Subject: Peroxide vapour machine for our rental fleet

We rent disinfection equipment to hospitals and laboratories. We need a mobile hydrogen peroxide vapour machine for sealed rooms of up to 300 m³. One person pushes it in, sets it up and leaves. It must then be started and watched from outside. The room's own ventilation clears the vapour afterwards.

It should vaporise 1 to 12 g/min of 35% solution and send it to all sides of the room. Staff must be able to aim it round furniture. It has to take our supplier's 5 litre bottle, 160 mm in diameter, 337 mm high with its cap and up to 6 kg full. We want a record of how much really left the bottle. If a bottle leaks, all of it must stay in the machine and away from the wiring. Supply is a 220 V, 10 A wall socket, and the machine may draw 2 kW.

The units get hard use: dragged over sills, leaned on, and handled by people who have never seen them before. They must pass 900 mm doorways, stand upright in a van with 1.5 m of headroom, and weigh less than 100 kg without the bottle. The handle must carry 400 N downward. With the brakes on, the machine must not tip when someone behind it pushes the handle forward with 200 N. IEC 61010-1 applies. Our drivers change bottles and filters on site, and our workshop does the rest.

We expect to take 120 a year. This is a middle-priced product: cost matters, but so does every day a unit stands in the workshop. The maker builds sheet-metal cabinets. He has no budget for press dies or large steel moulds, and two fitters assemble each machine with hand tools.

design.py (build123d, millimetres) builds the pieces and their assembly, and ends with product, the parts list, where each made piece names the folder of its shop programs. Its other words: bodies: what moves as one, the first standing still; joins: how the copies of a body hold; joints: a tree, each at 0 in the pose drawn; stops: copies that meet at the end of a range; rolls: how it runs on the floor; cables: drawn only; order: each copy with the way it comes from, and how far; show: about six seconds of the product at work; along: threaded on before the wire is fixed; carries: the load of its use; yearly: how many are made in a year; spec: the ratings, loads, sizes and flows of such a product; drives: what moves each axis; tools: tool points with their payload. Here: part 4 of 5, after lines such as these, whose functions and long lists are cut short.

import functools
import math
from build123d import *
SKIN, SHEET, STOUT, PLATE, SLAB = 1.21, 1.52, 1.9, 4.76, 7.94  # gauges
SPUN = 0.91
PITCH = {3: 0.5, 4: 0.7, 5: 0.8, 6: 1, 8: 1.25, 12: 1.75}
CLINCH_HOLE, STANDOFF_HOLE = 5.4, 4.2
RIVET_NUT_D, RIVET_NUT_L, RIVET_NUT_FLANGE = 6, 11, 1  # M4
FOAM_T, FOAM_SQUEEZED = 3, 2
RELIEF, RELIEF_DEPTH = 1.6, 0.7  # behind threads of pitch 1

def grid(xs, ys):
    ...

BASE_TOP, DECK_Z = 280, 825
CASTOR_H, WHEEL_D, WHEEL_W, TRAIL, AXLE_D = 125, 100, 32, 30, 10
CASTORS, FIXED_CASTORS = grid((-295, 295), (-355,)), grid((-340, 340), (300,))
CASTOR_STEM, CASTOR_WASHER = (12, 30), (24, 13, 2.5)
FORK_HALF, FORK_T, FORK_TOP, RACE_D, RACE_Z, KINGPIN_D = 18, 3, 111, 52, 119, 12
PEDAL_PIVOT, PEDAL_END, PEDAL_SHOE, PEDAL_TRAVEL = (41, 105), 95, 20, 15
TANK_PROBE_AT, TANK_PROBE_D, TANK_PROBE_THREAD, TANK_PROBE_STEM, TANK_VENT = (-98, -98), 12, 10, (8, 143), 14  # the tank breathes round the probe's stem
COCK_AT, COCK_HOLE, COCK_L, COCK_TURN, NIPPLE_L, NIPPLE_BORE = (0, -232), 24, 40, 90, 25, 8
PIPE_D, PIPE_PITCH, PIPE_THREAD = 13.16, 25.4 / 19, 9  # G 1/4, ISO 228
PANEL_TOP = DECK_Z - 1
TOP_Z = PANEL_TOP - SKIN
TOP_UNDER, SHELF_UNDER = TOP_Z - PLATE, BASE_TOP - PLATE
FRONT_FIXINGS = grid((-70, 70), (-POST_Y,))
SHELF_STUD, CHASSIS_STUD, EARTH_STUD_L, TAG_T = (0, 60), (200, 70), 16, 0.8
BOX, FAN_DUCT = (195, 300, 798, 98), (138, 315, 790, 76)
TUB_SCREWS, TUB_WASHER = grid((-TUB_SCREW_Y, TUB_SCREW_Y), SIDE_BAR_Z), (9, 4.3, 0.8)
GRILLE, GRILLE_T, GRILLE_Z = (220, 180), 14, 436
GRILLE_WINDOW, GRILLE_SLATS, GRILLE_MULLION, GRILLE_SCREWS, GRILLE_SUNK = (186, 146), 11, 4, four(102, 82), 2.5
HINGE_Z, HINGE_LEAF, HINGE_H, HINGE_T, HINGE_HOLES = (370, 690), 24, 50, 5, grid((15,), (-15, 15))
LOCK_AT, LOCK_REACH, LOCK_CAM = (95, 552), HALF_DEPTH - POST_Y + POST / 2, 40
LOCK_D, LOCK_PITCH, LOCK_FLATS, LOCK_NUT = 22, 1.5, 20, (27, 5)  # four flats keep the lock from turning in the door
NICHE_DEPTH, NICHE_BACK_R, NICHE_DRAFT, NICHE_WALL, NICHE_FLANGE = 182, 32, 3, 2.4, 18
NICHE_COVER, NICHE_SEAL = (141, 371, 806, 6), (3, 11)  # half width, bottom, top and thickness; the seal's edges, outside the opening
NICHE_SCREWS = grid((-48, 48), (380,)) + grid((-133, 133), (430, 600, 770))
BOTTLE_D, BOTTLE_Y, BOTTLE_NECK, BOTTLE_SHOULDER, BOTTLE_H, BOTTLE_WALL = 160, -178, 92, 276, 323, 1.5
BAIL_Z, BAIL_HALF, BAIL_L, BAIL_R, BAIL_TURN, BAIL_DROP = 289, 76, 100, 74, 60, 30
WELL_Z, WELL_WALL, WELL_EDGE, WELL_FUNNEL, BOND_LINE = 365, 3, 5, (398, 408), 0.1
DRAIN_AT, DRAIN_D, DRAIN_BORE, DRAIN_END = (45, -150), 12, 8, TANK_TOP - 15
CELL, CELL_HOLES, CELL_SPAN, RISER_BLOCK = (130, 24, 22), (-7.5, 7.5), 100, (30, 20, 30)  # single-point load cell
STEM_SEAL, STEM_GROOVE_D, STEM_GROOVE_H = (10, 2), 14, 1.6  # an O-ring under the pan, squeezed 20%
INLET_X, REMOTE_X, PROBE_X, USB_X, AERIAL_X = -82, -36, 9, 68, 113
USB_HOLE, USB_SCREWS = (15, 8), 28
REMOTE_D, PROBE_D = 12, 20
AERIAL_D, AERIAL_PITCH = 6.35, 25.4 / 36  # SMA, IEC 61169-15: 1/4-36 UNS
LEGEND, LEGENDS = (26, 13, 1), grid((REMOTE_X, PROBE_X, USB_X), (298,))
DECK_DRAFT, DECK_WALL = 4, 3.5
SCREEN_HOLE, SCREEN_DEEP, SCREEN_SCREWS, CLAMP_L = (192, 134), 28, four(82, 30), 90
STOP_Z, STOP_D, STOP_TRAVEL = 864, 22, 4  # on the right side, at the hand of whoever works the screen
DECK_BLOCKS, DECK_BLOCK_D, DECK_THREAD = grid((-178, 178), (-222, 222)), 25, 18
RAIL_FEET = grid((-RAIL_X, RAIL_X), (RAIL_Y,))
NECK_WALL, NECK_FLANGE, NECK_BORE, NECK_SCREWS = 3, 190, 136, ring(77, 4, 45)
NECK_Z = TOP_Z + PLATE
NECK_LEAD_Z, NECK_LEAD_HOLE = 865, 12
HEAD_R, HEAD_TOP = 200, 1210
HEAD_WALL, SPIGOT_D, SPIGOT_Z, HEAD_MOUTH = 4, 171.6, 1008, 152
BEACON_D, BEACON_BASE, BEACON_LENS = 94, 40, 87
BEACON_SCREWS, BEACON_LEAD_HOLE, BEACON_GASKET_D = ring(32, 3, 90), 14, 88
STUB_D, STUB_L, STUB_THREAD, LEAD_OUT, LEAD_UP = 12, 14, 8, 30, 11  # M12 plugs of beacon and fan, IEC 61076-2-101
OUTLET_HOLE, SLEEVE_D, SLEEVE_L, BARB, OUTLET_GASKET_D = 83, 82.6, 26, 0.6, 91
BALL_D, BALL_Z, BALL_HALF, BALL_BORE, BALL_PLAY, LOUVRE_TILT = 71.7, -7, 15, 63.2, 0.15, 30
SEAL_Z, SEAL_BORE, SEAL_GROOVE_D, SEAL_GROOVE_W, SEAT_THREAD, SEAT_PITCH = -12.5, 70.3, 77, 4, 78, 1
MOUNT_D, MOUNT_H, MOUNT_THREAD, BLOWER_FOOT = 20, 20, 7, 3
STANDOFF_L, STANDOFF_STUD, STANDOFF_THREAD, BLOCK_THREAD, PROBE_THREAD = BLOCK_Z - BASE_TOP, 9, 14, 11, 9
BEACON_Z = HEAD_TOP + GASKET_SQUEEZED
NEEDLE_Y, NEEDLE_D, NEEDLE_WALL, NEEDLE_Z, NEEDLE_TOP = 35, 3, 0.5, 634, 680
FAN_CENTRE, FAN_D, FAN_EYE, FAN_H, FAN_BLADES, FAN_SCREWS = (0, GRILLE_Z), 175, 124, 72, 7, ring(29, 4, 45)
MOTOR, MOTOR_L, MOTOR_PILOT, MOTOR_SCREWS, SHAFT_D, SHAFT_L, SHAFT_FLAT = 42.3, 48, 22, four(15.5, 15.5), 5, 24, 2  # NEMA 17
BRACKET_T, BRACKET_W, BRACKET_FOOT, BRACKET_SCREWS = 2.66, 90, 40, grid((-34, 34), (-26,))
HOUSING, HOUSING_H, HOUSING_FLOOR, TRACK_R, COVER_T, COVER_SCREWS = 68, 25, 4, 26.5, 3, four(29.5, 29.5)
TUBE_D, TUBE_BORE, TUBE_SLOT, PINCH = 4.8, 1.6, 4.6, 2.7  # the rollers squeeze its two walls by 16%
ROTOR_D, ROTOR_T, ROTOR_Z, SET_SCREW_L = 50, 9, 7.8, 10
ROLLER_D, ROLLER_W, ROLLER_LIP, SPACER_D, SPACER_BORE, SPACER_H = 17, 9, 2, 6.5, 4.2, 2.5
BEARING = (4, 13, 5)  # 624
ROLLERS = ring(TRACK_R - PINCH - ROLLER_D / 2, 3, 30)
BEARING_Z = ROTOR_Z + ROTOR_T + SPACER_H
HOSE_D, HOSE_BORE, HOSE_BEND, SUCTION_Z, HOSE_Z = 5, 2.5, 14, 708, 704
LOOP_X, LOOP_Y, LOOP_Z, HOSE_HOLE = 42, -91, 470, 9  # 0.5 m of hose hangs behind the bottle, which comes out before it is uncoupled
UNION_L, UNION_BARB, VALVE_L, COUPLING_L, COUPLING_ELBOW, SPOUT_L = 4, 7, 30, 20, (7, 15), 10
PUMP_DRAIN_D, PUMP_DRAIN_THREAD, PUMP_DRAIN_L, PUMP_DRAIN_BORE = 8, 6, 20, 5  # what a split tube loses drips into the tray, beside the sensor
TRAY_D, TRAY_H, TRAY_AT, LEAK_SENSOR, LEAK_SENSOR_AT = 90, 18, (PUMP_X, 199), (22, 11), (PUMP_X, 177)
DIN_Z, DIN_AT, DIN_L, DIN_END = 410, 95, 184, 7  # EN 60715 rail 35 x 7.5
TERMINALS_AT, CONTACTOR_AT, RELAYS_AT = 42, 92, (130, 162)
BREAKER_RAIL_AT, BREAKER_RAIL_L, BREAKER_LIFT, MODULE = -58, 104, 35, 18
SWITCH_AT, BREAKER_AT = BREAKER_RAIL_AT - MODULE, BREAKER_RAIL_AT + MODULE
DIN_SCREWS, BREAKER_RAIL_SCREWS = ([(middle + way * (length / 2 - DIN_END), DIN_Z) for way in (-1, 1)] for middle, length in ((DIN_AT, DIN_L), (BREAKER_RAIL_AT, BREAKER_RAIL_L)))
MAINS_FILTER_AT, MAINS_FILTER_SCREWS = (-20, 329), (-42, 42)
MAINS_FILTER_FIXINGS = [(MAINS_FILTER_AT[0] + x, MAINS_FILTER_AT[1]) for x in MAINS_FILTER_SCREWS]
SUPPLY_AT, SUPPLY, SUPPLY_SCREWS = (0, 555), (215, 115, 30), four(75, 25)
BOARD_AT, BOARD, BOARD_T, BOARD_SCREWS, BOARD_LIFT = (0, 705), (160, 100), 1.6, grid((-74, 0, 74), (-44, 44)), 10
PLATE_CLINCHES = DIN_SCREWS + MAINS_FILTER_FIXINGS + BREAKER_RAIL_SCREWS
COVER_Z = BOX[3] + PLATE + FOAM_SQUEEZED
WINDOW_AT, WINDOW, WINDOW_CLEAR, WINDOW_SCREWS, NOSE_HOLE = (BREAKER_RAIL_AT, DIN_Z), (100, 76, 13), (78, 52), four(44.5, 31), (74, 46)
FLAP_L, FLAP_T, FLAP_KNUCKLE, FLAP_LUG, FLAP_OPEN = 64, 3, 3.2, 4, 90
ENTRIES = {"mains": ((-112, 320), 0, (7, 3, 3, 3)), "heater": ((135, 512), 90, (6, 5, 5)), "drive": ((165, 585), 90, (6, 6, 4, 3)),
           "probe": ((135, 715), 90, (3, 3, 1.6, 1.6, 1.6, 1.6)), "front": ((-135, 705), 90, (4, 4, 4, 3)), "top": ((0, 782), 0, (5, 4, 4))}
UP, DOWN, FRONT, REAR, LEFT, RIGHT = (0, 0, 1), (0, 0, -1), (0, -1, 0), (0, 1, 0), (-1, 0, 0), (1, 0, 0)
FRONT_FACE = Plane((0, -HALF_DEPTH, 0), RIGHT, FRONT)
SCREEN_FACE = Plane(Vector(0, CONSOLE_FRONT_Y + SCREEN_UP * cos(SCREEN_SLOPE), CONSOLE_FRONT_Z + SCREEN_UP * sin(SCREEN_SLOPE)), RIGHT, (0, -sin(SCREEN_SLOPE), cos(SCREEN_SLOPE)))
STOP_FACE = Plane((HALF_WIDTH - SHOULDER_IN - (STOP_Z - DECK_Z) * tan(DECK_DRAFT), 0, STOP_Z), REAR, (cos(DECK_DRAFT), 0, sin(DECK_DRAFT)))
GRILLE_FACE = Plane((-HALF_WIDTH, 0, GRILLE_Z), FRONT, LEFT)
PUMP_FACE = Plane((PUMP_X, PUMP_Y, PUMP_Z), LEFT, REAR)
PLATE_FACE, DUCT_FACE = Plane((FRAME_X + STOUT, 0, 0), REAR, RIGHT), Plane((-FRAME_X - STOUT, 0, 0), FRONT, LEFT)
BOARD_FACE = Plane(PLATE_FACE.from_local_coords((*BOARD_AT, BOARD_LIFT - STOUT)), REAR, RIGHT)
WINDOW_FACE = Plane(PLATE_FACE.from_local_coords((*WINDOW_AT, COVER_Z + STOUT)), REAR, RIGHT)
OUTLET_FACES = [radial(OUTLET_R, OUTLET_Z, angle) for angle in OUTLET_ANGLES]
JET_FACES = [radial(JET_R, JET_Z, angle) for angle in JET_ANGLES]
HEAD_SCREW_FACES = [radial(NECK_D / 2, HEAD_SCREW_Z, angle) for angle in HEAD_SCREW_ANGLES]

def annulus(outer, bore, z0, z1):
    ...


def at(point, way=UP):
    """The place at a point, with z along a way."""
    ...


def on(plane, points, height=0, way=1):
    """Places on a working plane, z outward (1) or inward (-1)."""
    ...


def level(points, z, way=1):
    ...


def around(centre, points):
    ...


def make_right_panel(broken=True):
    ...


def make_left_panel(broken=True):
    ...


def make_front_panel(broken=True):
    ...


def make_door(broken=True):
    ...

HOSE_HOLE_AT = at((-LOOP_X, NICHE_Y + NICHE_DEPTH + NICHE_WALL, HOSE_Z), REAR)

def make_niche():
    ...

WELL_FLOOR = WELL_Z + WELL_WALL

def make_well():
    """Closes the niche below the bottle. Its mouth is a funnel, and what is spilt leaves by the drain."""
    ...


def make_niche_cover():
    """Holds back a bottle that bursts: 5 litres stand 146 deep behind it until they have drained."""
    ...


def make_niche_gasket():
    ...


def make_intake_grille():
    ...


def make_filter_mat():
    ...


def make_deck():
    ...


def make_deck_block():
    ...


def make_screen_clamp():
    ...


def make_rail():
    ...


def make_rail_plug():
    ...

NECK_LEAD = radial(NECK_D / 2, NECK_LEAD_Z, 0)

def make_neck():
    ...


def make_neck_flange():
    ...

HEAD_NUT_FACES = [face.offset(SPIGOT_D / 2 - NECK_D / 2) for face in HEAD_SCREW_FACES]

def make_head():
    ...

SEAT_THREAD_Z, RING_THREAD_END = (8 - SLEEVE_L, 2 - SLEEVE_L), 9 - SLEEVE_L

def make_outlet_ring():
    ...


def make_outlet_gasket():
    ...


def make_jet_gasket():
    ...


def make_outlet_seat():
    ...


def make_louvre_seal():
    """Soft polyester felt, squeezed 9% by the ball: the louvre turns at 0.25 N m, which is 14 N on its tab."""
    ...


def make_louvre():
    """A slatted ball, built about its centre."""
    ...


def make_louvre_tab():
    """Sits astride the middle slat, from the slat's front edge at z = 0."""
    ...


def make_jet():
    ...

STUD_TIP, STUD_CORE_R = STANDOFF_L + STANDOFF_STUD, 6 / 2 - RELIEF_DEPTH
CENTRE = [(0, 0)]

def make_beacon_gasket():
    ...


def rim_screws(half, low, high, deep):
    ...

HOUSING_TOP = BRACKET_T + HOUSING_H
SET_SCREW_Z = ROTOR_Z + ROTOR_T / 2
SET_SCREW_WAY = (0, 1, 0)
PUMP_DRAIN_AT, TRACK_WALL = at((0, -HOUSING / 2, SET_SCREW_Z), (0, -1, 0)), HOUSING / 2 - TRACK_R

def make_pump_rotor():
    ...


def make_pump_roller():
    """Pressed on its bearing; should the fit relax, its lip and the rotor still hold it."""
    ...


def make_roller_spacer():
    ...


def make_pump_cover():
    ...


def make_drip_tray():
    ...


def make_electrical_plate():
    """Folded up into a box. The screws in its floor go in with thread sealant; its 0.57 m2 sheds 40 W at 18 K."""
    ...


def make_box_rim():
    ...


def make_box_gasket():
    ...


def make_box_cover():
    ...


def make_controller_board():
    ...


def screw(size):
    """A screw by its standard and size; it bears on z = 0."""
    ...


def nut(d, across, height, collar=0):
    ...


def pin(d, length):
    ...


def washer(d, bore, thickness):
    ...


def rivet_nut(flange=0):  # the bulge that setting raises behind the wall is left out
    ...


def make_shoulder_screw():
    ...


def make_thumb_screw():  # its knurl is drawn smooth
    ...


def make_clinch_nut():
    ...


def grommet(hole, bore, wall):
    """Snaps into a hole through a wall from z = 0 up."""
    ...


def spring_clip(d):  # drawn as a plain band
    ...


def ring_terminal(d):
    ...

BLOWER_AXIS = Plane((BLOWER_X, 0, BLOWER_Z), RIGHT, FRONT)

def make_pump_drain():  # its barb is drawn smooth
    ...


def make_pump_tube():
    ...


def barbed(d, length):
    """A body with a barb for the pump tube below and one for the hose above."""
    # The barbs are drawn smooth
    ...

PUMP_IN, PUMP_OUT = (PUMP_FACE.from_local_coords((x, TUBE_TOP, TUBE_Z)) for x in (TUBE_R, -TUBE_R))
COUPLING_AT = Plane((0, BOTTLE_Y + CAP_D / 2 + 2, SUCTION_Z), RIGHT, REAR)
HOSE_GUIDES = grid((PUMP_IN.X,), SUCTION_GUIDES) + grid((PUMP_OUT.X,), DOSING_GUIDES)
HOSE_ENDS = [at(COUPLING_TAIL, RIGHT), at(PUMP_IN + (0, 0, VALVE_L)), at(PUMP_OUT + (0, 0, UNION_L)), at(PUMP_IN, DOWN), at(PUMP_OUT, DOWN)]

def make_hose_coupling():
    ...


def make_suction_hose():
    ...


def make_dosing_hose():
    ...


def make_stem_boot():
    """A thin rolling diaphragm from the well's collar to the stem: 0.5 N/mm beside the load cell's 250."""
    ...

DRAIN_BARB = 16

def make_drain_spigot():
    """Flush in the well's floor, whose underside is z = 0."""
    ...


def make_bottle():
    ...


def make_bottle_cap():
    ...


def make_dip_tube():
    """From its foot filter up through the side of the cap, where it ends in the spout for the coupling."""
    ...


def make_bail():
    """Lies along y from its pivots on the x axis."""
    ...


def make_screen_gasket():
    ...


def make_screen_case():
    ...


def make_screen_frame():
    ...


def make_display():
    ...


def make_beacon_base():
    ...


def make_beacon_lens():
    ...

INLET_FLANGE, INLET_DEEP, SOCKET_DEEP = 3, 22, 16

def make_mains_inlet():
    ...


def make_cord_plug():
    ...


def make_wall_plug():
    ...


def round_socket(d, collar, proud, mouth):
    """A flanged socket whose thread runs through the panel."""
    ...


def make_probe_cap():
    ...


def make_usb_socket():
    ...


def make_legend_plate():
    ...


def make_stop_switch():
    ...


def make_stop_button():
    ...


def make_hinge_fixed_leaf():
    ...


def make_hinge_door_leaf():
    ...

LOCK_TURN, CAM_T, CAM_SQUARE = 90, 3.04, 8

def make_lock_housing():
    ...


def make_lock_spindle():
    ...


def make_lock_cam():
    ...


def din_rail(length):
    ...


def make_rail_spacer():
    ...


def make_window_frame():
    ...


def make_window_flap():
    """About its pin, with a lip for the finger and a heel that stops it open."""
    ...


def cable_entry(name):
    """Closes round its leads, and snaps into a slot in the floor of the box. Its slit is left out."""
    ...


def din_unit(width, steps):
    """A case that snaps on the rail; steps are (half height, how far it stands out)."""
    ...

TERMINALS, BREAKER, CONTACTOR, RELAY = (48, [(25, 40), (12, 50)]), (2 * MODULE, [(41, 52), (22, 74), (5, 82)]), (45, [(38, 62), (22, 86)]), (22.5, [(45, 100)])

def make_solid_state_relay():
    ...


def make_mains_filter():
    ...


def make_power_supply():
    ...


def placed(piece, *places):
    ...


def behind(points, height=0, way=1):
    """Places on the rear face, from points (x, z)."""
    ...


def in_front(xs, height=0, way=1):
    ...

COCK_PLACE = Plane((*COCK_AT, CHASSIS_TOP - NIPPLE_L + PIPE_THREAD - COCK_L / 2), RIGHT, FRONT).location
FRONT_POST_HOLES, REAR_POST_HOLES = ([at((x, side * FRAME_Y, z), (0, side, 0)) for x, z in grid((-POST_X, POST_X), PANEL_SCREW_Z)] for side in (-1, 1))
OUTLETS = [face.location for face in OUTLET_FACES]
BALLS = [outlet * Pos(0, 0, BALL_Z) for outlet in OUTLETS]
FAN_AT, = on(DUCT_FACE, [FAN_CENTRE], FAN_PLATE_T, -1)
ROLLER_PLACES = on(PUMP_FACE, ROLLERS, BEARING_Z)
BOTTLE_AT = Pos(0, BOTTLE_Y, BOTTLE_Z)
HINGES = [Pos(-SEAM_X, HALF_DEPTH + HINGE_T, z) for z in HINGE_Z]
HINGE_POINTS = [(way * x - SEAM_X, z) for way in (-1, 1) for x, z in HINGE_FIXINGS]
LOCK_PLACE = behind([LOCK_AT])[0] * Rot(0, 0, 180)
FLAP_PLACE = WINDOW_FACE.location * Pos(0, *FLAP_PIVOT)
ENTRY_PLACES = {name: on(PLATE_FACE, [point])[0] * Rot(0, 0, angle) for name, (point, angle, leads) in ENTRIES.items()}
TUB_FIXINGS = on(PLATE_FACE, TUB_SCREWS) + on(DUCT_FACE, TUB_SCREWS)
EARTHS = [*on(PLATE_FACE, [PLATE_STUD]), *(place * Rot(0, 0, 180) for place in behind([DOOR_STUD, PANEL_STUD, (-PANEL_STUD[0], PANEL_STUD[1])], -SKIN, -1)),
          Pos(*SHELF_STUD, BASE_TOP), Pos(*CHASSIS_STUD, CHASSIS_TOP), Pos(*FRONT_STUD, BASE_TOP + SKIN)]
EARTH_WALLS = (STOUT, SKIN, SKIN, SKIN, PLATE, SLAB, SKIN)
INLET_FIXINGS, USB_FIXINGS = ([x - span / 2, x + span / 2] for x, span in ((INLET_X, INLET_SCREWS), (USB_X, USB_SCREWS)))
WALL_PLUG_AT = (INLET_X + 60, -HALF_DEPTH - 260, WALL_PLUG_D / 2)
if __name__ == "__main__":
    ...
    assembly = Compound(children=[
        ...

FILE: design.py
        PUMP_FACE.location * PUMP_DRAIN_AT * make_pump_drain(),  # Pump drain-1
        *placed(screw("ISO10642 M3x10"), on(PUMP_FACE, MOTOR_SCREWS, BRACKET_T + HOUSING_FLOOR - 0.04)),  # Motor screw
        PUMP_FACE.location * make_pump_rotor(),  # Pump rotor-1
        PUMP_FACE.location * at((0, SHAFT_FLAT + SET_SCREW_L, SET_SCREW_Z), SET_SCREW_WAY) * screw("ISO4026 M4x10"),  # Rotor screw-1
        *placed(make_roller_spacer(), on(PUMP_FACE, ROLLERS, BEARING_Z - SPACER_H)),  # Roller spacer
        *placed(annulus(6.9, BEARING[0], 0, BEARING[2]), ROLLER_PLACES),  # Bearing inner ring
        *placed(annulus(BEARING[1], 7, 0, BEARING[2]), ROLLER_PLACES),  # Bearing outer ring
        *placed(make_pump_roller(), on(PUMP_FACE, ROLLERS, BEARING_Z - ROLLER_LIP)),  # Pump roller
        *placed(screw("ISO7380 M4x16"), on(PUMP_FACE, ROLLERS, BEARING_Z + BEARING[2])),  # Roller screw
        PUMP_FACE.location * make_pump_tube(),  # Pump tube-1
        PUMP_FACE.location * make_pump_cover(),  # Pump cover-1
        *placed(screw("ISO7045 M3x10"), on(PUMP_FACE, COVER_SCREWS, HOUSING_TOP + COVER_T)),  # Cover screw
        Pos(PUMP_IN) * barbed(14, VALVE_L),  # Siphon valve-1
        Pos(PUMP_OUT) * barbed(7, UNION_L),  # Hose union-1
        COUPLING_AT.location * make_hose_coupling(),  # Hose coupling-1
        make_suction_hose(),  # Suction hose-1
        make_dosing_hose(),  # Dosing hose-1
        Pos(0, NEEDLE_Y, NEEDLE_TOP - 8) * spring_clip(HOSE_D),  # Needle clip-1
        *placed(spring_clip(HOSE_D), HOSE_ENDS),  # Barb clip
        Pos(*TRAY_AT, BASE_TOP + SPUN) * make_drip_tray(),  # Drip tray-1
        Pos(*LEAK_SENSOR_AT, BASE_TOP + SPUN) * annulus(LEAK_SENSOR[0], 0, 0, LEAK_SENSOR[1]),  # Leak sensor-1
        PLATE_FACE.location * make_electrical_plate(),  # Electrical plate-1
        PLATE_FACE.location * make_box_rim(),  # Box rim-1
        *placed(make_clinch_nut(), on(PLATE_FACE, PLATE_CLINCHES, -STOUT, -1)),  # Plate nut
        *placed(annulus(STANDOFF_HOLE, 3, 0, BOARD_LIFT), on(PLATE_FACE, around(BOARD_AT, BOARD_SCREWS), -STOUT)),  # Board standoff
        ENTRY_PLACES["mains"] * cable_entry("mains"),  # Mains entry-1
        ENTRY_PLACES["heater"] * cable_entry("heater"),  # Heater entry-1
        ENTRY_PLACES["drive"] * cable_entry("drive"),  # Drive entry-1
        ENTRY_PLACES["probe"] * cable_entry("probe"),  # Probe entry-1
        ENTRY_PLACES["front"] * cable_entry("front"),  # Front entry-1
        ENTRY_PLACES["top"] * cable_entry("top"),  # Top entry-1
        *placed(din_rail(DIN_L), on(PLATE_FACE, [(DIN_AT, DIN_Z)])),  # DIN rail
        *placed(make_rail_spacer(), on(PLATE_FACE, BREAKER_RAIL_SCREWS)),  # Rail spacer
        *placed(din_rail(BREAKER_RAIL_L), on(PLATE_FACE, [(BREAKER_RAIL_AT, DIN_Z)], BREAKER_LIFT)),  # Breaker rail
        *placed(make_mains_filter(), on(PLATE_FACE, [MAINS_FILTER_AT])),  # Mains filter
        *placed(screw("ISO7380 M4x6"), on(PLATE_FACE, DIN_SCREWS + MAINS_FILTER_FIXINGS, 1), on(PLATE_FACE, BREAKER_RAIL_SCREWS, BREAKER_LIFT + 1)),  # Gear screw
        *placed(din_unit(*TERMINALS), on(PLATE_FACE, [(TERMINALS_AT, DIN_Z)])),  # Terminals
        *placed(din_unit(*BREAKER), on(PLATE_FACE, [(SWITCH_AT, DIN_Z)], BREAKER_LIFT)),  # Main switch
        *placed(din_unit(*BREAKER), on(PLATE_FACE, [(BREAKER_AT, DIN_Z)], BREAKER_LIFT)),  # Breaker
        *placed(din_unit(*CONTACTOR), on(PLATE_FACE, [(CONTACTOR_AT, DIN_Z)])),  # Contactor
        *placed(make_solid_state_relay(), on(PLATE_FACE, grid(RELAYS_AT, (DIN_Z,)))),  # Solid state relay
        *placed(make_power_supply(), on(PLATE_FACE, [SUPPLY_AT])),  # Power supply
        *placed(screw("ISO7380 M4x6"), on(PLATE_FACE, around(SUPPLY_AT, SUPPLY_SCREWS), -STOUT, -1)),  # Supply screw
        BOARD_FACE.location * make_controller_board(),  # Controller board-1
        *placed(screw("ISO7045 M3x6"), on(BOARD_FACE, BOARD_SCREWS, BOARD_T)),  # Board screw
        *placed(washer(*TUB_WASHER), TUB_FIXINGS),  # Plate washer
        *placed(screw("ISO7380 M4x10"), [place * Pos(0, 0, TUB_WASHER[2]) for place in TUB_FIXINGS]),  # Plate screw
        PLATE_FACE.location * make_box_gasket(),  # Box gasket-1
        PLATE_FACE.location * make_box_cover(),  # Box cover-1
        *placed(screw("ISO7380 M4x10"), on(PLATE_FACE, rim_screws(*BOX), COVER_Z + STOUT)),  # Box screw
        WINDOW_FACE.location * make_window_frame(),  # Window frame-1
        FLAP_PLACE * make_window_flap(),  # Window flap-1
        *placed(screw("ISO7380 M4x8"), on(WINDOW_FACE, WINDOW_SCREWS, -STOUT, -1)),  # Window screw
        *placed(pin(5, EARTH_STUD_L), [place * Pos(0, 0, -wall) for place, wall in zip(EARTHS, EARTH_WALLS)]),  # Earth stud
        *placed(ring_terminal(5), EARTHS),  # Earth terminal
        *placed(nut(5, 8, 4.7, 1.5), [place * Pos(0, 0, TAG_T) for place in EARTHS]),  # Earth nut
        make_left_panel(),  # Left panel-1
        GRILLE_FACE.location * make_intake_grille(),  # Intake grille-1
        GRILLE_FACE.location * make_filter_mat(),  # Filter mat-1
        *placed(make_clinch_nut(), on(GRILLE_FACE, GRILLE_SCREWS, -SKIN, -1)),  # Grille nut
        *placed(screw("ISO7380 M4x16"), on(GRILLE_FACE, GRILLE_SCREWS, GRILLE_T - GRILLE_SUNK)),  # Grille screw
        make_right_panel(),  # Right panel-1
        *placed(make_shoulder_screw(), FRONT_POST_HOLES),  # Shoulder screw
        *placed(screw("ISO7380 M4x12"), [place * Pos(0, 0, SKIN) for place in REAR_POST_HOLES]),  # Panel screw
        make_front_panel(),  # Front panel-1
        make_niche(),  # Niche-1
        make_well(),  # Well-1
        Pos(0, BOTTLE_Y, WELL_FLOOR) * make_stem_boot(),  # Stem boot-1
        Pos(*DRAIN_AT, WELL_Z) * make_drain_spigot(),  # Drain spigot-1
        Pos(*DRAIN_AT) * annulus(DRAIN_D, DRAIN_BORE, DRAIN_END, WELL_Z - 2),  # Drain hose-1
        Pos(*DRAIN_AT, WELL_Z - DRAIN_BARB + 2) * spring_clip(DRAIN_D),  # Drain clip-1
        HOSE_HOLE_AT * Pos(0, 0, -NICHE_WALL) * grommet(HOSE_HOLE, HOSE_D, NICHE_WALL),  # Hose grommet-1
        FRONT_FACE.location * make_niche_cover(),  # Niche cover-1
        FRONT_FACE.location * make_niche_gasket(),  # Niche gasket-1
        *placed(make_clinch_nut(), on(FRONT_FACE, NICHE_SCREWS, -SKIN, -1)),  # Niche nut
        *placed(make_thumb_screw(), on(FRONT_FACE, NICHE_SCREWS, FOAM_SQUEEZED + NICHE_COVER[3])),  # Thumb screw
        *placed(make_mains_inlet(), in_front([INLET_X])),  # Mains inlet
        *placed(screw("ISO10642 M3x10"), in_front(INLET_FIXINGS, INLET_FLANGE)),  # Inlet screw
        *placed(nut(3, 5.5, 2.4), in_front(INLET_FIXINGS, -SKIN, -1)),  # Inlet nut
        *placed(round_socket(REMOTE_D, 20, 9, 10), in_front([REMOTE_X])),  # Remote socket
        *placed(nut(REMOTE_D, 18, 6), in_front([REMOTE_X], -SKIN, -1)),  # Remote nut
        *placed(round_socket(PROBE_D, 30, 14, 17), in_front([PROBE_X])),  # Probe socket
        *placed(make_probe_cap(), in_front([PROBE_X])),  # Probe cap
        *placed(nut(PROBE_D, 30, 10), in_front([PROBE_X], -SKIN, -1)),  # Probe nut
        *placed(make_usb_socket(), in_front([USB_X])),  # USB socket
        *placed(screw("ISO7045 M3x6"), in_front(USB_FIXINGS)),  # USB screw
        *placed(round_socket(AERIAL_D, 14, 13, 4.6), in_front([AERIAL_X])),  # Aerial socket
        *placed(nut(AERIAL_D, 8, 2), in_front([AERIAL_X], -SKIN, -1)),  # Aerial nut
        *placed(make_legend_plate(), on(FRONT_FACE, LEGENDS)),  # Legend plate
        *placed(screw("ISO7380 M4x8"), level(FRONT_FIXINGS, PANEL_TOP)),  # Front screw
        make_neck_flange(),  # Neck flange-1
        make_neck(),  # Neck-1
        NECK_LEAD.location * Pos(0, 0, -NECK_WALL - 0.1) * grommet(NECK_LEAD_HOLE, 4.2, NECK_WALL),  # Neck grommet-1
        *placed(screw("ISO4762 M4x10"), level(NECK_SCREWS, NECK_Z)),  # Neck screw
        make_deck(),  # Deck-1
        *placed(make_deck_block(), level(DECK_BLOCKS, TOP_Z)),  # Deck block
        *placed(screw("ISO4762 M6x20"), level(DECK_BLOCKS, TOP_UNDER, -1)),  # Deck screw
        SCREEN_FACE.location * make_screen_case(),  # Screen case-1
        SCREEN_FACE.location * make_screen_frame(),  # Screen frame-1
        SCREEN_FACE.location * make_display(),  # Display-1
        SCREEN_FACE.location * make_screen_gasket(),  # Screen gasket-1
        *placed(make_screen_clamp(), SCREEN_FACE.location, SCREEN_FACE.location * Rot(0, 0, 180)),  # Screen clamp
        *placed(screw("ISO7380 M4x8"), on(SCREEN_FACE, SCREEN_SCREWS, -SCREEN_DEEP - SHEET, -1)),  # Screen screw
        STOP_FACE.location * make_stop_switch(),  # Stop switch-1
        STOP_FACE.location * make_stop_button(),  # Stop button-1
        STOP_FACE.location * annulus(30, STOP_D, -DECK_WALL - 7, -DECK_WALL),  # Stop ring-1
        make_head(),  # Head-1
        *placed(make_outlet_ring(), OUTLETS),  # Outlet ring
        *placed(make_outlet_gasket(), OUTLETS),  # Outlet gasket
        *placed(make_louvre(), BALLS),  # Louvre
        *placed(make_louvre_tab(), [ball * Pos(0, 0, BALL_HALF) for ball in BALLS]),  # Louvre tab
        *placed(make_louvre_seal(), OUTLETS),  # Louvre seal
        *placed(make_outlet_seat(), OUTLETS),  # Outlet seat
        *placed(make_jet(), [face.location for face in JET_FACES]),  # Jet
        *placed(make_jet_gasket(), [face.location for face in JET_FACES]),  # Jet gasket
        make_beacon_gasket(),  # Beacon gasket-1
        Pos(0, 0, BEACON_Z) * make_beacon_base(),  # Beacon base-1
        Pos(0, 0, BEACON_Z + BEACON_BASE) * make_beacon_lens(),  # Beacon lens-1
        *placed(screw("ISO4762 M4x12"), level(BEACON_SCREWS, HEAD_TOP - HEAD_WALL, -1)),  # Beacon screw
        *placed(rivet_nut(RIVET_NUT_FLANGE), [face.location for face in HEAD_NUT_FACES]),  # Head nut
        *placed(screw("ISO7380 M4x16"), [face.location for face in HEAD_SCREW_FACES]),  # Head screw
        make_rail(),  # Rail-1
        *placed(make_rail_plug(), level(RAIL_FEET, TOP_Z)),  # Rail plug
        *placed(screw("ISO4762 M8x25"), level(RAIL_FEET, TOP_UNDER, -1)),  # Rail bolt
        make_door(),  # Door-1
        *placed(make_clinch_nut(), behind(HINGE_POINTS, -SKIN, -1)),  # Hinge nut
        *placed(make_hinge_fixed_leaf(), [hinge * Rot(0, 180, 0) for hinge in HINGES]),  # Hinge fixed leaf
        *placed(make_hinge_door_leaf(), HINGES),  # Hinge door leaf
        *placed(screw("ISO10642 M4x10"), behind(HINGE_POINTS, HINGE_T)),  # Hinge screw
        LOCK_PLACE * make_lock_housing(),  # Lock housing-1
        LOCK_PLACE * Rot(0, 0, LOCK_TURN) * make_lock_spindle(),  # Lock spindle-1
        *placed(nut(LOCK_D, *LOCK_NUT), behind([LOCK_AT], -SKIN, -1)),  # Lock nut
        LOCK_PLACE * Rot(0, 0, LOCK_TURN) * make_lock_cam(),  # Lock cam-1
        *placed(screw("ISO4762 M5x8"), behind([LOCK_AT], -LOCK_REACH - CAM_T, -1)),  # Cam screw
        BOTTLE_AT * make_bottle(),  # Bottle-1
        BOTTLE_AT * make_bottle_cap(),  # Bottle cap-1
        BOTTLE_AT * make_dip_tube(),  # Dip tube-1
        BOTTLE_AT * Pos(0, 0, BAIL_Z) * Rot(0, 0, BAIL_TURN) * Rot(-BAIL_DROP, 0, 0) * make_bail(),  # Bail-1
        *placed(make_cord_plug(), in_front([INLET_X], INLET_FLANGE)),  # Cord plug
        at(WALL_PLUG_AT, FRONT) * make_wall_plug(),  # Wall plug-1
    ])


# The product

def made(name, material, finish, **more):
    return name, {"folder": name.lower().replace(" ", "_"), "material": material, "finish": finish, **more}


def unit(sold_as, *parts, **more):
    """The parts (name, finish, grams) of something bought."""
    return [(name, {"bought": sold_as, "finish": finish, "grams": grams, **more}) for name, finish, grams in parts]


def standard(size, *names, finish="stainless steel"):
    return [(name, {"bought": size, "finish": finish}) for name in names]


def tapped(d, points, z0, z1, pitch=None, male=False):
    return [{"male": male, "d": d, "pitch": pitch or PITCH[d], "from": [x, y, z0], "to": [x, y, z1]} for x, y in points]


def copies(name, *numbers):
    """Copies 1 to n of a piece, or from one number to another."""
    first, last = (1, *numbers)[-2:]
    return [f"{name}-{k}" for k in range(first, last + 1)]


def put(what, way=UP, travel=30):
    return {"put": [what] if isinstance(what, str) else what, "from": list(way), "travel": travel}


def led(what, *moves):
    return {"put": [what] if isinstance(what, str) else what, "path": list(moves)}


def first(*what):
    return {"put": list(what)}


def fitted(what, how):
    return {"put": [what] if isinstance(what, str) else what, "in_place": how}


def group(name, *steps):
    return {"group": name, "steps": list(steps)}


def hinge(name, body, moves, point, axis, **more):
    return {"name": name, "type": "hinge", "on": body, "moves": moves, "at": list(point), "axis": list(axis), **more}


STEEL, DC01, STAINLESS, WETTED = "mild steel S235", "steel DC01", "stainless steel 304", "stainless steel 316"
ALUMINIUM, SECTION, ALU_SHEET = "aluminium 6061-T6", "aluminium 6063-T6", "aluminium 5052-H32"
GREY, PALE, BLACK = "#a7adb3 paint", "#d5dad9 paint", "#16171b paint"
BRIGHT, DARK = "stainless steel", "black plastic"
CASTOR = "swivel castor 100 mm with brake, stem M12 x 30, 80 kg, double ball race, polyurethane tread"
FIXED_CASTOR = "fixed castor 100 mm, stem M12 x 30 with locating peg, 80 kg, polyurethane tread"
DRAIN_COCK = "mini ball valve G 1/4 with vented ball, stainless 316 and PTFE"
BREAKER_WINDOW, DOOR_LOCK = "sealed hinged window for 4 rail modules, IP65", "quarter-turn lock with key-locking wing knob and detent, grip 47, housing M22 x 1.5 with four flats"

PIECES = dict([
    made("Chassis plate", STEEL, BLACK), made("Skirt", DC01, BLACK),
    made("Foot bar", ALUMINIUM, "aluminium"), made("Post", SECTION, "aluminium"), made("Shelf", ALU_SHEET, "aluminium"),
    made("Side bar", ALUMINIUM, "aluminium"), made("Filter spigot", SECTION, "aluminium"),
    made("Top plate", ALU_SHEET, "aluminium"), made("Rail socket", ALUMINIUM, "aluminium"), made("Rail rib", ALU_SHEET, "aluminium"),
    made("Left panel", DC01, GREY), made("Right panel", DC01, GREY), made("Front panel", DC01, GREY), made("Door", DC01, GREY),
    made("Niche", "ABS", "#70757a plastic"), made("Intake grille", "PA12", DARK), made("Filter mat", "felt", "dark grey felt"),  # the mat is open polyester fleece
    made("Niche cover", "PC", "clear"), made("Well", "ABS", "#70757a plastic"), made("Pan arm", ALUMINIUM, "aluminium"), made("Pan stem", WETTED, BRIGHT),
    made("Deck", "ABS", "#cfd4d3 plastic"), made("Deck block", "ABS", "#cfd4d3 plastic"), made("Screen clamp", STAINLESS, BRIGHT),
    made("Rail", STAINLESS, "chrome"), made("Rail plug", STAINLESS, BRIGHT),
    made("Neck", SECTION, PALE), made("Neck flange", ALU_SHEET, PALE),
    made("Head", "PP", "#dfe4e4 plastic"),

    made("Outlet ring", ALUMINIUM, "chrome", threads=tapped(SEAT_THREAD, CENTRE, -SLEEVE_L, RING_THREAD_END, SEAT_PITCH)),
    made("Outlet seat", "acetal (POM)", DARK, threads=tapped(SEAT_THREAD, CENTRE, *SEAT_THREAD_Z, SEAT_PITCH, True)),
    made("Louvre", "PC-ABS", DARK), made("Louvre tab", "ABS", "chrome"), made("Louvre seal", "felt", "dark grey felt"),
    made("Jet", WETTED, "blackened steel"),
    *(made(name, "foam", "black rubber") for name in ("Outlet gasket", "Jet gasket", "Plenum gasket", "Hatch gasket", "Box gasket", "Niche gasket")),  # closed-cell EPDM
    made("Plenum", STAINLESS, BRIGHT), made("Fan plate", STAINLESS, BRIGHT), made("Fan hatch", STAINLESS, BRIGHT),
    *(made(name, ALU_SHEET, "aluminium") for name in ("Fan duct", "Duct rim", "Electrical plate", "Box rim", "Box cover")),
    made("Heating block", ALUMINIUM, "aluminium"), made("Baffle", ALUMINIUM, "aluminium"),
    made("Can floor", ALU_SHEET, "aluminium"), made("Can flange", ALU_SHEET, "aluminium"), made("Can wall", SECTION, "aluminium"), made("Chimney", SECTION, "aluminium"),
    made("Standoff", "stainless steel 303", BRIGHT, threads=tapped(6, CENTRE, STUD_TIP, STANDOFF_L + RELIEF, male=True)),
    *(made(name, WETTED, BRIGHT) for name in ("Lid", "Needle", "Riser", "Splitter cone", "Weigh pan", "Drip tray")),
    made("Lid gasket", "silicone", "#b5482f rubber"), made("Beacon gasket", "silicone", "#e9e6e6 rubber"), made("Cell block", ALUMINIUM, "aluminium"),
    made("Pump bracket", STAINLESS, BRIGHT), made("Pump housing", "acetal (POM)", DARK), made("Pump rotor", ALUMINIUM, "aluminium"),
    made("Pump roller", "acetal (POM)", "white plastic"), made("Roller spacer", "stainless steel 303", BRIGHT), made("Pump cover", "acrylic", "clear"),
    made("Controller board", "FR4", "green"), made("Lock cam", STAINLESS, BRIGHT),
    made("Tank trough", WETTED, BRIGHT), made("Tank hood", WETTED, BRIGHT),

    *unit(CASTOR, ("Castor plate", BRIGHT, 150), threads=tapped(CASTOR_STEM[0], CENTRE, CASTOR_H + CASTOR_STEM[1], CASTOR_H, male=True)),
    *unit(CASTOR, ("Castor fork", BRIGHT, 330), ("Castor wheel", "grey rubber", 230), ("Castor brake", DARK, 30)),
    *unit(FIXED_CASTOR, ("Fixed castor", BRIGHT, 260), threads=tapped(CASTOR_STEM[0], CENTRE, CASTOR_H + CASTOR_STEM[1], CASTOR_H, male=True)),
    *unit(FIXED_CASTOR, ("Fixed castor wheel", "grey rubber", 230)),
    *unit("weld nipple G 1/4 x 25", ("Tank nipple", BRIGHT, 17), material=WETTED, threads=tapped(PIPE_D, CENTRE, -NIPPLE_L, PIPE_THREAD + 2 - NIPPLE_L, PIPE_PITCH, True)),
    *unit(DRAIN_COCK, ("Drain cock", BRIGHT, 75), material=WETTED,
          threads=[{"male": False, "d": PIPE_D, "pitch": PIPE_PITCH, "from": [0, COCK_L / 2, 0], "to": [0, COCK_L / 2 - PIPE_THREAD - 2, 0]}]),
    *unit(DRAIN_COCK, ("Cock lever", BRIGHT, 25), material=WETTED),
    *unit("optical level sensor 5 V, open collector, M12 x 1, PFA stem 8 x 143", ("Tank probe", "white plastic", 25), threads=tapped(TANK_PROBE_D, CENTRE, 0, -TANK_PROBE_THREAD, 1, True)),
    *unit("rubber mount 20 x 20, M5 both ends", ("Rubber mount", "black rubber", 14), threads=tapped(5, CENTRE, 0, MOUNT_THREAD) + tapped(5, CENTRE, MOUNT_H, MOUNT_H - MOUNT_THREAD)),
    *unit("brushless motor 24 V 60 W with radial blower, 40 m3/h, driver and tachometer", ("Blower housing", DARK, 620), ("Blower impeller", "white plastic", 90)),
    *unit("HEPA H13 cartridge filter 120 x 170, 0.5 m2, rubber neck 50", ("HEPA filter", "white plastic", 240)),
    *unit("HEPA H13 cartridge filter 120 x 170, 0.5 m2, rubber neck 50", ("Filter neck", "black rubber", 80), material="rubber EPDM"),
    *unit("silicone elbow hose 50 x 4, legs 160 and 60", ("Filter elbow", "#b5482f rubber", 170), material="silicone"),
    *unit("worm drive hose clip 140-160", ("Jacket clip", BRIGHT, 34)),
    *unit("worm drive hose clip 50-70", ("Filter clip", BRIGHT, 22), ("Elbow clip", BRIGHT, 22)),
    *unit("worm drive hose clip 32-50", ("Sleeve clip", BRIGHT, 18)),
    *unit("external-rotor motor 24 V 80 W with 175 mm fan, 550 m3/h free, driver and tachometer", ("Fan motor", "aluminium", 520),
          threads=tapped(4, FAN_SCREWS, 0, -6) + tapped(STUB_D, CENTRE, STUB_L, STUB_L - STUB_THREAD - 2, 1, True)),
    *unit("external-rotor motor 24 V 80 W with 175 mm fan, 550 m3/h free, driver and tachometer", ("Fan impeller", DARK, 560)),
    *unit("inlet ring for a 175 mm impeller, stainless", ("Inlet ring", BRIGHT, 120)),
    *unit("self-adhesive edge trim with sealing lip, EPDM, 1.65 m, mitred", ("Intake seal", "black rubber", 60), material="rubber EPDM"),
    *unit("angled plug M12, 4 poles, 4 A, IP67", ("Lead plug", DARK, 14), threads=tapped(STUB_D, CENTRE, -STUB_THREAD, 0, 1)),
    *unit("aluminium weld ferrule 1.5 inch", ("Can ferrule", "aluminium", 20), material=ALUMINIUM),
    *unit("sanitary weld ferrule 1.5 inch", ("Ferrule", BRIGHT, 58), material=WETTED),
    *unit("sanitary clamp gasket 1.5 inch, FKM", ("Duct gasket", "black rubber", 3), material="rubber FKM"),
    *unit("half of a bolted sanitary clamp 1.5 inch", ("Duct clamp", BRIGHT, 100)),
    *unit("cartridge heater 10 x 80, 220 V 400 W", ("Cartridge heater", BRIGHT, 35)),
    *unit("Pt1000 screw-in probe M4", ("Block probe", BRIGHT, 4), threads=tapped(4, CENTRE, 0, -7, male=True)),
    *unit("Pt1000 screw-in air probe M6 with sealing ring", ("Vapour probe", BRIGHT, 9), threads=tapped(6, CENTRE, 0, -4.5, male=True)),
    *unit("manual-reset thermostat 220 C, M4 stud", ("Thermostat", "white plastic", 8), threads=tapped(4, CENTRE, 0, -6, male=True)),
    *unit("thermostat, normally open, closes above 140 C, 24 V 3 A, M4 stud", ("Dosing thermostat", "white plastic", 8), threads=tapped(4, CENTRE, 0, -6, male=True)),
    *unit("bored-through compression fitting 3 mm, M6 with sealing ring", ("Needle fitting", BRIGHT, 7), material=WETTED, threads=tapped(6, CENTRE, 0, -4.5, male=True)),
    *unit("glass-fibre insulating wrap 12 mm", ("Jacket", "#d9c48a fabric", 160), material="felt"),  # glass-fibre mat in glass cloth
    *unit("silicone sponge pipe lagging 38 x 6, slit, self-adhesive", ("Riser lagging", "#b5482f rubber", 75), material="silicone"),
    *unit("in-line air heater 1.5 inch, 220 V 1000 W with thermostat and thermal fuse", ("Preheater", BRIGHT, 750)),
    *unit("silicone hose 38 x 3.5", ("Duct sleeve", "#b5482f rubber", 30), material="silicone"),
    *unit("silicone grommet 56 x 38, slit", ("Riser grommet", "#b5482f rubber", 9), material="silicone"),
    *unit("grommet 30 x 24 for 5 mm", ("Top grommet", "black rubber", 4), material="rubber EPDM"),
    *(part for name, (point, angle, leads) in ENTRIES.items()
      for part in unit(f"split cable entry IP54 for leads of {', '.join(map(str, leads))} mm", (f"{name.capitalize()} entry", "black rubber", 2 * len(leads)), material="rubber EPDM")),
    *unit("silicone grommet 9 x 5 for 2.5 mm", ("Hose grommet", "#e8e8e2 rubber", 0.5), material="silicone"),
    *unit("grommet 12 x 4 for 3 mm, slit", ("Neck grommet", "black rubber", 1), material="rubber EPDM"),
    *unit("single-point load cell 10 kg", ("Load cell", "aluminium", 150), threads=tapped(6, [(x + way * CELL_SPAN / 2, 0) for way in (-1, 1) for x in CELL_HOLES], 0, CELL[2])),
    *unit("stepper motor NEMA 17, 42 x 48, 24 V 1.2 A, 0.45 N m", ("Pump motor", "black paint", 370), threads=tapped(3, MOTOR_SCREWS, 0, -5)),
    *unit("stepper motor NEMA 17, 42 x 48, 24 V 1.2 A, 0.45 N m", ("Pump shaft", BRIGHT, 10)),
    *unit("peristaltic pump tube 1.6 x 4.8, silicone", ("Pump tube", "#e6d9a8 rubber", 3), material="silicone", tube=TUBE_D),
    *unit("anti-siphon valve, opens at 70 mbar, PP and FKM, barbs 2 and 3", ("Siphon valve", "white plastic", 5), material="PP"),
    *unit("valved quick coupling with elbow, PP, barb 3", ("Hose coupling", "white plastic", 4), material="PP"),
    *unit("spring wire hose clip 5", ("Needle clip", BRIGHT, 0.3), ("Barb clip", BRIGHT, 0.3)),
    *unit("spring wire hose clip 12", ("Drain clip", BRIGHT, 1)),
    *unit("snap-in hose guide 5, 16 high", ("Hose guide", "white plastic", 0.6), material="PP"),
    *unit("silicone rolling diaphragm 44 x 20", ("Stem boot", "#e8e8e2 rubber", 3), material="silicone"),
    ("Stem seal", {"bought": f"ORING {STEM_SEAL[0]}x{STEM_SEAL[1]}", "finish": "black rubber", "material": "rubber FKM"}),
    *unit("bonded sealing washer M6, 6.7 x 11 x 1, stainless 316 with FKM lip", ("Stem washer", BRIGHT, 0.4), material=WETTED),
    *unit("flush tank outlet 12 with barb 8, ABS", ("Drain spigot", "white plastic", 2), material="ABS"),
    *unit("silicone hose 8 x 12, 0.12 m", ("Drain hose", "#e8e8e2 rubber", 9), material="silicone", flexible=True),
    *unit("hose nozzle M8, bore 5, PP", ("Pump drain", "white plastic", 1), material="PP", threads=tapped(PUMP_DRAIN_D, CENTRE, 0, -PUMP_DRAIN_THREAD, male=True)),
    *unit("optical leak sensor 5 V, open collector, self-adhesive, PFA case", ("Leak sensor", "white plastic", 6)),
    *unit("barbed reducer 2 to 3, PP", ("Hose union", "white plastic", 1), material="PP"),
    *unit("silicone hose 2.5 x 5, 1.15 m", ("Suction hose", "#e8e8e2 rubber", 20), material="silicone", flexible=True),
    *unit("silicone hose 2.5 x 5, 0.47 m", ("Dosing hose", "#e8e8e2 rubber", 8), material="silicone", flexible=True),
    *unit(f"top-hat rail 35 x 7.5, {DIN_L} long", ("DIN rail", "zinc steel", 60)),
    *unit(f"top-hat rail 35 x 7.5, {BREAKER_RAIL_L} long", ("Breaker rail", "zinc steel", 34)),
    *unit("hexagon spacer M4 x 35, male and female", ("Rail spacer", BRIGHT, 14), threads=tapped(4, CENTRE, 0, -6, male=True) + tapped(4, CENTRE, BREAKER_LIFT, BREAKER_LIFT - 8)),
    *unit(BREAKER_WINDOW, ("Window frame", "#8d9299 plastic", 45), material="PC", threads=tapped(4, WINDOW_SCREWS, 0, 8)),
    *unit(BREAKER_WINDOW, ("Window flap", "clear", 28), material="PC"),
    *unit("mains filter 250 V 16 A", ("Mains filter", "aluminium", 190)),
    *unit("rail terminals 2.5 mm2, 8 ways with earth", ("Terminals", "#8d9299 plastic", 80), material="PA6 V0"),
    *unit("overcurrent and residual-current circuit breaker 2-pole C 10 A 30 mA", ("Breaker", "white plastic", 210), material="PA6 V0"),
    *unit("contactor 4-pole 20 A, coil 24 V 2.5 W", ("Contactor", "#3c4046 plastic", 360), material="PA6 V0"),
    *unit("solid state relay 230 V 10 A with heat sink", ("Solid state relay", "#23262a plastic", 250), material="PA6 V0"),
    *unit("power supply 230 V to 24 V 200 W", ("Power supply", "aluminium", 660), threads=tapped(4, SUPPLY_SCREWS, 0, 6)),
    *unit("ring terminal M5, 2.5 mm2", ("Earth terminal", "#d8c62c plastic", 1), material="copper"),
    *unit("ring terminal M4, 1.5 mm2, nickel, for heat", ("Can earth tag", BRIGHT, 1)),
    *unit("main switch for the rail, 2-pole 250 V 20 A", ("Main switch", "red plastic", 130), material="PA6 V0"),
    *unit("appliance inlet IEC 60320 C14 250 V 10 A, screw flange", ("Mains inlet", DARK, 14), material="PA6 V0"),
    *unit("cord connector IEC 60320 C13 250 V 10 A", ("Cord plug", DARK, 40), material="PVC"),
    *unit("mains plug 250 V 10 A with earth", ("Wall plug", DARK, 50), material="PVC"),
    *unit("circular panel socket M12, 4 poles", ("Remote socket", "chrome", 10), threads=tapped(REMOTE_D, CENTRE, 0, -SOCKET_DEEP, 1, True)),
    *unit("circular panel socket M20, 4 poles", ("Probe socket", "chrome", 26), threads=tapped(PROBE_D, CENTRE, 0, -SOCKET_DEEP, 1, True) + tapped(PROBE_D + 2, CENTRE, 3, 14, 1, True)),
    *unit("dust cap M22 x 1 for a circular socket", ("Probe cap", "chrome", 22), threads=tapped(PROBE_D + 2, CENTRE, 3, 14, 1)),
    *unit("USB A panel socket", ("USB socket", "#d9dbdc plastic", 8), threads=tapped(3, grid((-USB_SCREWS / 2, USB_SCREWS / 2), (0,)), -SKIN, -SKIN - 7)),
    *unit("self-adhesive legend plate 26 x 13", ("Legend plate", "#c9ccce plastic", 0.4), material="ABS"),
    *unit("SMA bulkhead socket", ("Aerial socket", "brass", 5), threads=tapped(AERIAL_D, CENTRE, 0, -SOCKET_DEEP, AERIAL_PITCH, True)),
    *unit("SMA bulkhead nut 1/4-36 UNS", ("Aerial nut", "brass", 0.4), threads=tapped(AERIAL_D, CENTRE, 0, 2, AERIAL_PITCH)),
    *unit("touch screen 7 inch with Wi-Fi, 24 V 6 W", ("Screen case", "#3a3d40 plastic", 420), threads=tapped(4, SCREEN_SCREWS, -SCREEN_DEEP, 8 - SCREEN_DEEP)),
    *unit("touch screen 7 inch with Wi-Fi, 24 V 6 W", ("Screen frame", "white plastic", 40), ("Display", "#a9c8ec plastic", 130)),
    *unit("touch screen 7 inch with Wi-Fi, 24 V 6 W", ("Screen gasket", "black rubber", 1), material="foam"),  # closed-cell EPDM
    *unit("emergency stop button 22 mm, latching, 1 NC", ("Stop switch", "yellow plastic", 35), threads=tapped(STOP_D, CENTRE, 0, -14, 1, True)),
    *unit("emergency stop button 22 mm, latching, 1 NC", ("Stop button", "red plastic", 14)),
    *unit("locking ring M22 x 1", ("Stop ring", DARK, 3), threads=tapped(STOP_D, CENTRE, -DECK_WALL, -DECK_WALL - 7, 1)),
    *unit("LED beacon 94 mm, 24 V 4 W", ("Beacon base", "#e9e6e6 plastic", 170), threads=tapped(4, BEACON_SCREWS, 0, 10) + tapped(STUB_D, CENTRE, -STUB_L, STUB_THREAD + 2 - STUB_L, 1, True)),
    *unit("LED beacon 94 mm, 24 V 4 W", ("Beacon lens", "#0c8a5a plastic", 95)),
    *unit("butt hinge 50 x 48, die-cast", ("Hinge fixed leaf", "black paint", 36), ("Hinge door leaf", "black paint", 32)),
    *unit(DOOR_LOCK, ("Lock housing", "chrome", 62), threads=tapped(LOCK_D, CENTRE, 0, 0.1 - LOCK_REACH, LOCK_PITCH, True)),
    *unit("thin nut M22 x 1.5 with earthing teeth, 27 across flats", ("Lock nut", "zinc steel", 10), threads=tapped(LOCK_D, CENTRE, 0, LOCK_NUT[1], LOCK_PITCH)),
    *unit(DOOR_LOCK, ("Lock spindle", "chrome", 75), threads=tapped(5, CENTRE, 0.2 - LOCK_REACH - CAM_T, 10.2 - LOCK_REACH - CAM_T)),
    # The cap screws off and the bail swings; both are drawn fast on the bottle
    *unit("wide-mouth HDPE bottle 5 L with bail and vented suction cap, dip tube and foot filter, for 35% hydrogen peroxide",
          ("Bottle", "#f0efea plastic", 260), ("Bottle cap", DARK, 45), ("Dip tube", "white plastic", 8), ("Bail", "white plastic", 10), material="HDPE"),
    *unit("rivet nut M4, flush head, grip 0.5 to 2.5", ("Post nut", BRIGHT, 1.3), threads=tapped(4, CENTRE, -4, -RIVET_NUT_L)),
    *unit("rivet nut M4 for plastics, flat head, grip 3 to 5", ("Head nut", BRIGHT, 1.7), threads=tapped(4, CENTRE, -5, -RIVET_NUT_L)),
    *unit("hardened clinch nut M4 for stainless sheet, A286", ("Plenum nut", BRIGHT, 0.65), ("Fan nut", BRIGHT, 0.65), threads=tapped(4, CENTRE, 2, -0.9)),
    *unit("low-head shoulder screw M4 x 10, shoulder 5 x 1.6", ("Shoulder screw", BRIGHT, 2.3), threads=tapped(4, CENTRE, 0, -10, male=True)),
    *unit("knurled thumb screw M4 x 12, high head, stainless", ("Thumb screw", BRIGHT, 9), threads=tapped(4, CENTRE, 0, -12, male=True)),
    *unit("slotted spring pin 5 x 10, ISO 8752", ("Spring pin", BRIGHT, 1)),
    *unit("conical spring washer for M4, DIN 6796", ("Block washer", BRIGHT, 0.4), ("Earth washer", BRIGHT, 0.4)),  # drawn pressed flat

    *standard("BEARING 624", "Bearing inner ring", "Bearing outer ring"),
    *standard("ISO7040 M12", "Castor nut"), *standard("ISO7089 M12", "Castor washer"),
    *standard("ISO4017 M8x30", "Base bolt"), *standard("ISO4017 M6x40", "Overload screw"), *standard("ISO7040 M8", "Base nut"), *standard("ISO4762 M8x25", "Rail bolt"),
    *standard("ISO4762 M6x25", "Clamp screw", "Arm screw"), *standard("ISO4032 M6", "Clamp nut", "Overload nut"), *standard("ISO4762 M6x20", "Deck screw"),
    *standard("ISO4762 M6x50", "Cell screw", "Pan screw"), *standard("ISO7380 M6x16", "Standoff screw"),
    *standard("ISO4762 M5x8", "Blower screw", "Cam screw", "Tank screw"), *standard("ISO4762 M5x14", "Mount screw"),
    *standard("ISO4762 M4x8", "Bracket screw", "Earth screw"), *standard("ISO4762 M4x10", "Neck screw"),
    *standard("ISO4762 M4x12", "Beacon screw"), *standard("ISO4762 M4x16", "Lid screw"), *standard("ISO4762 M4x35", "Block screw"),
    *standard("ISO7380 M4x6", "Inlet ring screw", "Gear screw", "Supply screw"), *standard("ISO7380 M4x8", "Fan screw", "Window screw", "Front screw", "Screen screw"),
    *standard("ISO7380 M4x10", "Plenum screw", "Hatch screw", "Box screw", "Plate screw"), *standard("ISO7380 M4x12", "Panel screw"),
    *standard("ISO7380 M4x16", "Roller screw", "Head screw", "Grille screw"), *standard("NYLON M4", "Plate washer", finish="white plastic"),
    *standard("ISO4026 M4x10", "Cartridge screw", "Rotor screw"), *standard("ISO10642 M4x10", "Hinge screw"), *standard("ISO10642 M3x10", "Motor screw", "Inlet screw"),
    *standard("ISO7045 M3x6", "Board screw", "USB screw"), *standard("ISO7045 M3x10", "Cover screw"),
    *standard("CLINCH M4", "Plate nut", "Hinge nut", "Grille nut", "Niche nut"), *standard(f"STANDOFF M3x{BOARD_LIFT}", "Board standoff"), *standard(f"STUD M5x{EARTH_STUD_L}", "Earth stud"),
    *standard("ISO7040 M5", "Earth nut"), *standard("ISO4032 M3", "Inlet nut"),
    *standard("ISO4035 M12x1", "Remote nut"), *standard("ISO4035 M20x1", "Probe nut"),
])

OUTLET_NUMBERS, CASTOR_NUMBERS, FIXED_NUMBERS, ROLLER_NUMBERS = (range(1, len(places) + 1) for places in (OUTLETS, CASTORS, FIXED_CASTORS, ROLLERS))
ENTRY_COPIES = [f"{name.capitalize()} entry-1" for name in ENTRIES]

BODIES = {
    "frame": ["Chassis plate-1"],
    **{f"fork {k}": [f"Castor fork-{k}"] for k in CASTOR_NUMBERS},
    **{f"wheel {k}": [f"Castor wheel-{k}"] for k in CASTOR_NUMBERS},
    **{f"pedal {k}": [f"Castor brake-{k}"] for k in CASTOR_NUMBERS},
    **{f"rear wheel {k}": [f"Fixed castor wheel-{k}"] for k in FIXED_NUMBERS},
    **{f"louvre {k}": [f"Louvre-{k}", f"Louvre tab-{k}"] for k in OUTLET_NUMBERS},
    "fan rotor": ["Fan impeller-1"], "blower rotor": ["Blower impeller-1"],
    "pump rotor": ["Pump shaft-1", "Pump rotor-1", "Rotor screw-1", *copies("Roller spacer", 3), *copies("Bearing inner ring", 3), *copies("Roller screw", 3)],
    **{f"roller {k}": [f"Pump roller-{k}", f"Bearing outer ring-{k}"] for k in ROLLER_NUMBERS},
    "door": ["Door-1", *copies("Hinge nut", 5, 8), *copies("Hinge screw", 5, 8), *copies("Hinge door leaf", 2), "Lock housing-1", "Lock nut-1", "Earth stud-2", "Earth terminal-2", "Earth nut-2"],
    "lock": ["Lock spindle-1", "Lock cam-1", "Cam screw-1"], "stop button": ["Stop button-1"], "flap": ["Window flap-1"], "cock lever": ["Cock lever-1"],
}

JOINTS = [
    *(hinge(f"swivel {k}", "frame", f"fork {k}", (x, y, RACE_Z), UP) for k, (x, y) in enumerate(CASTORS, 1)),
    *(hinge(f"wheel {k}", f"fork {k}", f"wheel {k}", (x, y + TRAIL, WHEEL_D / 2), RIGHT) for k, (x, y) in enumerate(CASTORS, 1)),
    *(hinge(f"brake {k}", f"fork {k}", f"pedal {k}", Vector(x, y) + (0, *PEDAL_PIVOT), LEFT, range=[0, PEDAL_TRAVEL], holds_by=[f"Castor brake-{k}", f"Castor fork-{k}"])
      for k, (x, y) in enumerate(CASTORS, 1)),
    *(hinge(f"rear wheel {k}", "frame", f"rear wheel {k}", (x, y, WHEEL_D / 2), RIGHT) for k, (x, y) in enumerate(FIXED_CASTORS, 1)),
    hinge("drain cock", "frame", "cock lever", COCK_PLACE.position, FRONT, range=[0, COCK_TURN], holds_by=["Cock lever-1", "Drain cock-1"]),
    hinge("fan", "frame", "fan rotor", FAN_AT.position, LEFT),
    hinge("blower", "frame", "blower rotor", BLOWER_AXIS.origin, REAR),
    hinge("pump", "frame", "pump rotor", PUMP_FACE.origin, FRONT),
    *(hinge(f"roller {k}", "pump rotor", f"roller {k}", place.position, FRONT) for k, place in enumerate(ROLLER_PLACES, 1)),
    *({"name": f"louvre {k}", "type": "ball", "on": "frame", "moves": f"louvre {k}", "at": list(ball.position), "axis": list(face.z_dir),
       "range": [-LOUVRE_TILT, LOUVRE_TILT], "holds_by": [f"Louvre seal-{k}", f"Louvre-{k}"]} for k, ball, face in zip(OUTLET_NUMBERS, BALLS, OUTLET_FACES)),
    hinge("door", "frame", "door", HINGES[0].position, UP, range=[0, 180]),
    hinge("flap", "frame", "flap", FLAP_PLACE.position, FRONT, range=[0, FLAP_OPEN], holds_by="hand"),
    hinge("lock", "door", "lock", LOCK_PLACE.position, FRONT, range=[0, LOCK_TURN], holds_by=["Lock spindle-1", "Lock housing-1"]),
    {"name": "stop", "type": "slide", "on": "frame", "moves": "stop button", "at": list(STOP_FACE.origin), "axis": list(-STOP_FACE.z_dir),
     "range": [0, STOP_TRAVEL], "holds_by": ["Stop button-1", "Stop switch-1"]},
]


def joined(how, name, others):
    return [[name, other, how] for other in others]


# TIG welds throughout; the niche, its well and the deck blocks are bonded with methacrylate, the louvre tabs with epoxy.
# The screws of pump, fan, blower, rail and lock cam go in with thread locker, and the heating block goes on with boron nitride paste; neither is listed
JOINS = [
    ["Skirt-1", "Chassis plate-1", "weld"], *joined("weld", "Tank trough-1", ["Tank hood-1", "Tank nipple-1"]),
    *joined("weld", "Foot bar-1", copies("Post", 2)), *joined("weld", "Foot bar-2", copies("Post", 3, 4)),
    *joined("weld", "Shelf-1", copies("Post", 4)), *joined("weld", "Top plate-1", copies("Post", 4) + copies("Rail socket", 2) + copies("Rail rib", 2)),
    *([f"Rail rib-{k}", f"Rail socket-{k}", "weld"] for k in (1, 2)), ["Filter spigot-1", "Shelf-1", "weld"],
    *([f"Side bar-{k}", f"Post-{post}", "weld"] for posts in ((1, 2), (3, 4)) for k, post in grid(posts, posts)),
    *([f"Post nut-{k}", f"Post-{post}", "crimp"] for k, post in enumerate((1, 1, 1, 3, 3, 3, 2, 2, 2, 4, 4, 4), 1)), *joined("crimp", "Head-1", copies("Head nut", 3)),
    *joined("press", "Shelf-1", copies("Spring pin", 4) + ["Earth stud-5"]), ["Earth stud-6", "Chassis plate-1", "press"],
    *joined("snap", "Top plate-1", copies("Top grommet", 2)), ["Top grommet-3", "Shelf-1", "snap"],
    *joined("clamp", "Filter neck-1", ["Filter spigot-1", "Filter clip-1"]), *joined("clamp", "Filter elbow-1", ["Filter spigot-1", "Blower housing-1", *copies("Elbow clip", 2)]),
    *joined("press", "Plenum-1", copies("Plenum nut", 6)), *joined("snap", "Plenum-1", ["Riser grommet-1", *copies("Hose guide", len(HOSE_GUIDES))]),
    ["Duct rim-1", "Fan duct-1", "weld"], ["Plenum gasket-1", "Fan duct-1", "glue"], ["Intake seal-1", "Fan hatch-1", "glue"],
    *joined("press", "Fan duct-1", copies("Fan nut", 4)), *joined("press", "Fan hatch-1", copies("Fan nut", 5, 8)),
    *joined("weld", "Chimney-1", ["Can floor-1", "Can ferrule-1"]), *joined("weld", "Can wall-1", ["Can floor-1", "Can flange-1"]), ["Baffle-1", "Chimney-1", "rests"],
    ["Lid-1", "Ferrule-1", "weld"], *joined("weld", "Riser-1", ["Ferrule-2", "Splitter cone-1"]), ["Riser lagging-1", "Riser-1", "glue"],
    *joined("clamp", "Can ferrule-1", copies("Duct clamp", 2)), *joined("clamp", "Preheater-1", copies("Duct clamp", 2)),
    *joined("clamp", "Ferrule-1", copies("Duct clamp", 3, 4)), *joined("clamp", "Ferrule-2", copies("Duct clamp", 3, 4)),
    ["Needle-1", "Needle fitting-1", "crimp"],  # a nut squeezes a ferrule on it, and lets it go again
    *joined("clamp", "Jacket-1", ["Can floor-1", "Can flange-1", *copies("Jacket clip", 2)]),
    *joined("clamp", "Duct sleeve-1", ["Preheater-1", "Blower housing-1", *copies("Sleeve clip", 2)]),
    *([f"Pump roller-{k}", f"Bearing outer ring-{k}", "press"] for k in ROLLER_NUMBERS),
    *joined("press", "Pump tube-1", ["Siphon valve-1", "Hose union-1"]), ["Pump tube-1", "Pump housing-1", "clamp"],
    *joined("press", "Suction hose-1", ["Siphon valve-1", "Hose coupling-1"]), *joined("press", "Dosing hose-1", ["Hose union-1", "Needle-1"]), ["Needle clip-1", "Dosing hose-1", "clamp"],
    *([f"Barb clip-{k}", hose, "clamp"] for k, hose in enumerate(("Suction hose-1", "Suction hose-1", "Dosing hose-1", "Pump tube-1", "Pump tube-1"), 1)),
    ["Hose coupling-1", "Dip tube-1", "press"],  # it latches on, and a thumb lets it go
    ["Drip tray-1", "Shelf-1", "rests"], ["Leak sensor-1", "Drip tray-1", "glue"], ["Bottle-1", "Weigh pan-1", "rests"],
    *joined("glue", "Well-1", ["Niche-1", "Drain spigot-1"]), *joined("press", "Stem boot-1", ["Well-1", "Pan stem-1"]), ["Hose grommet-1", "Niche-1", "snap"],
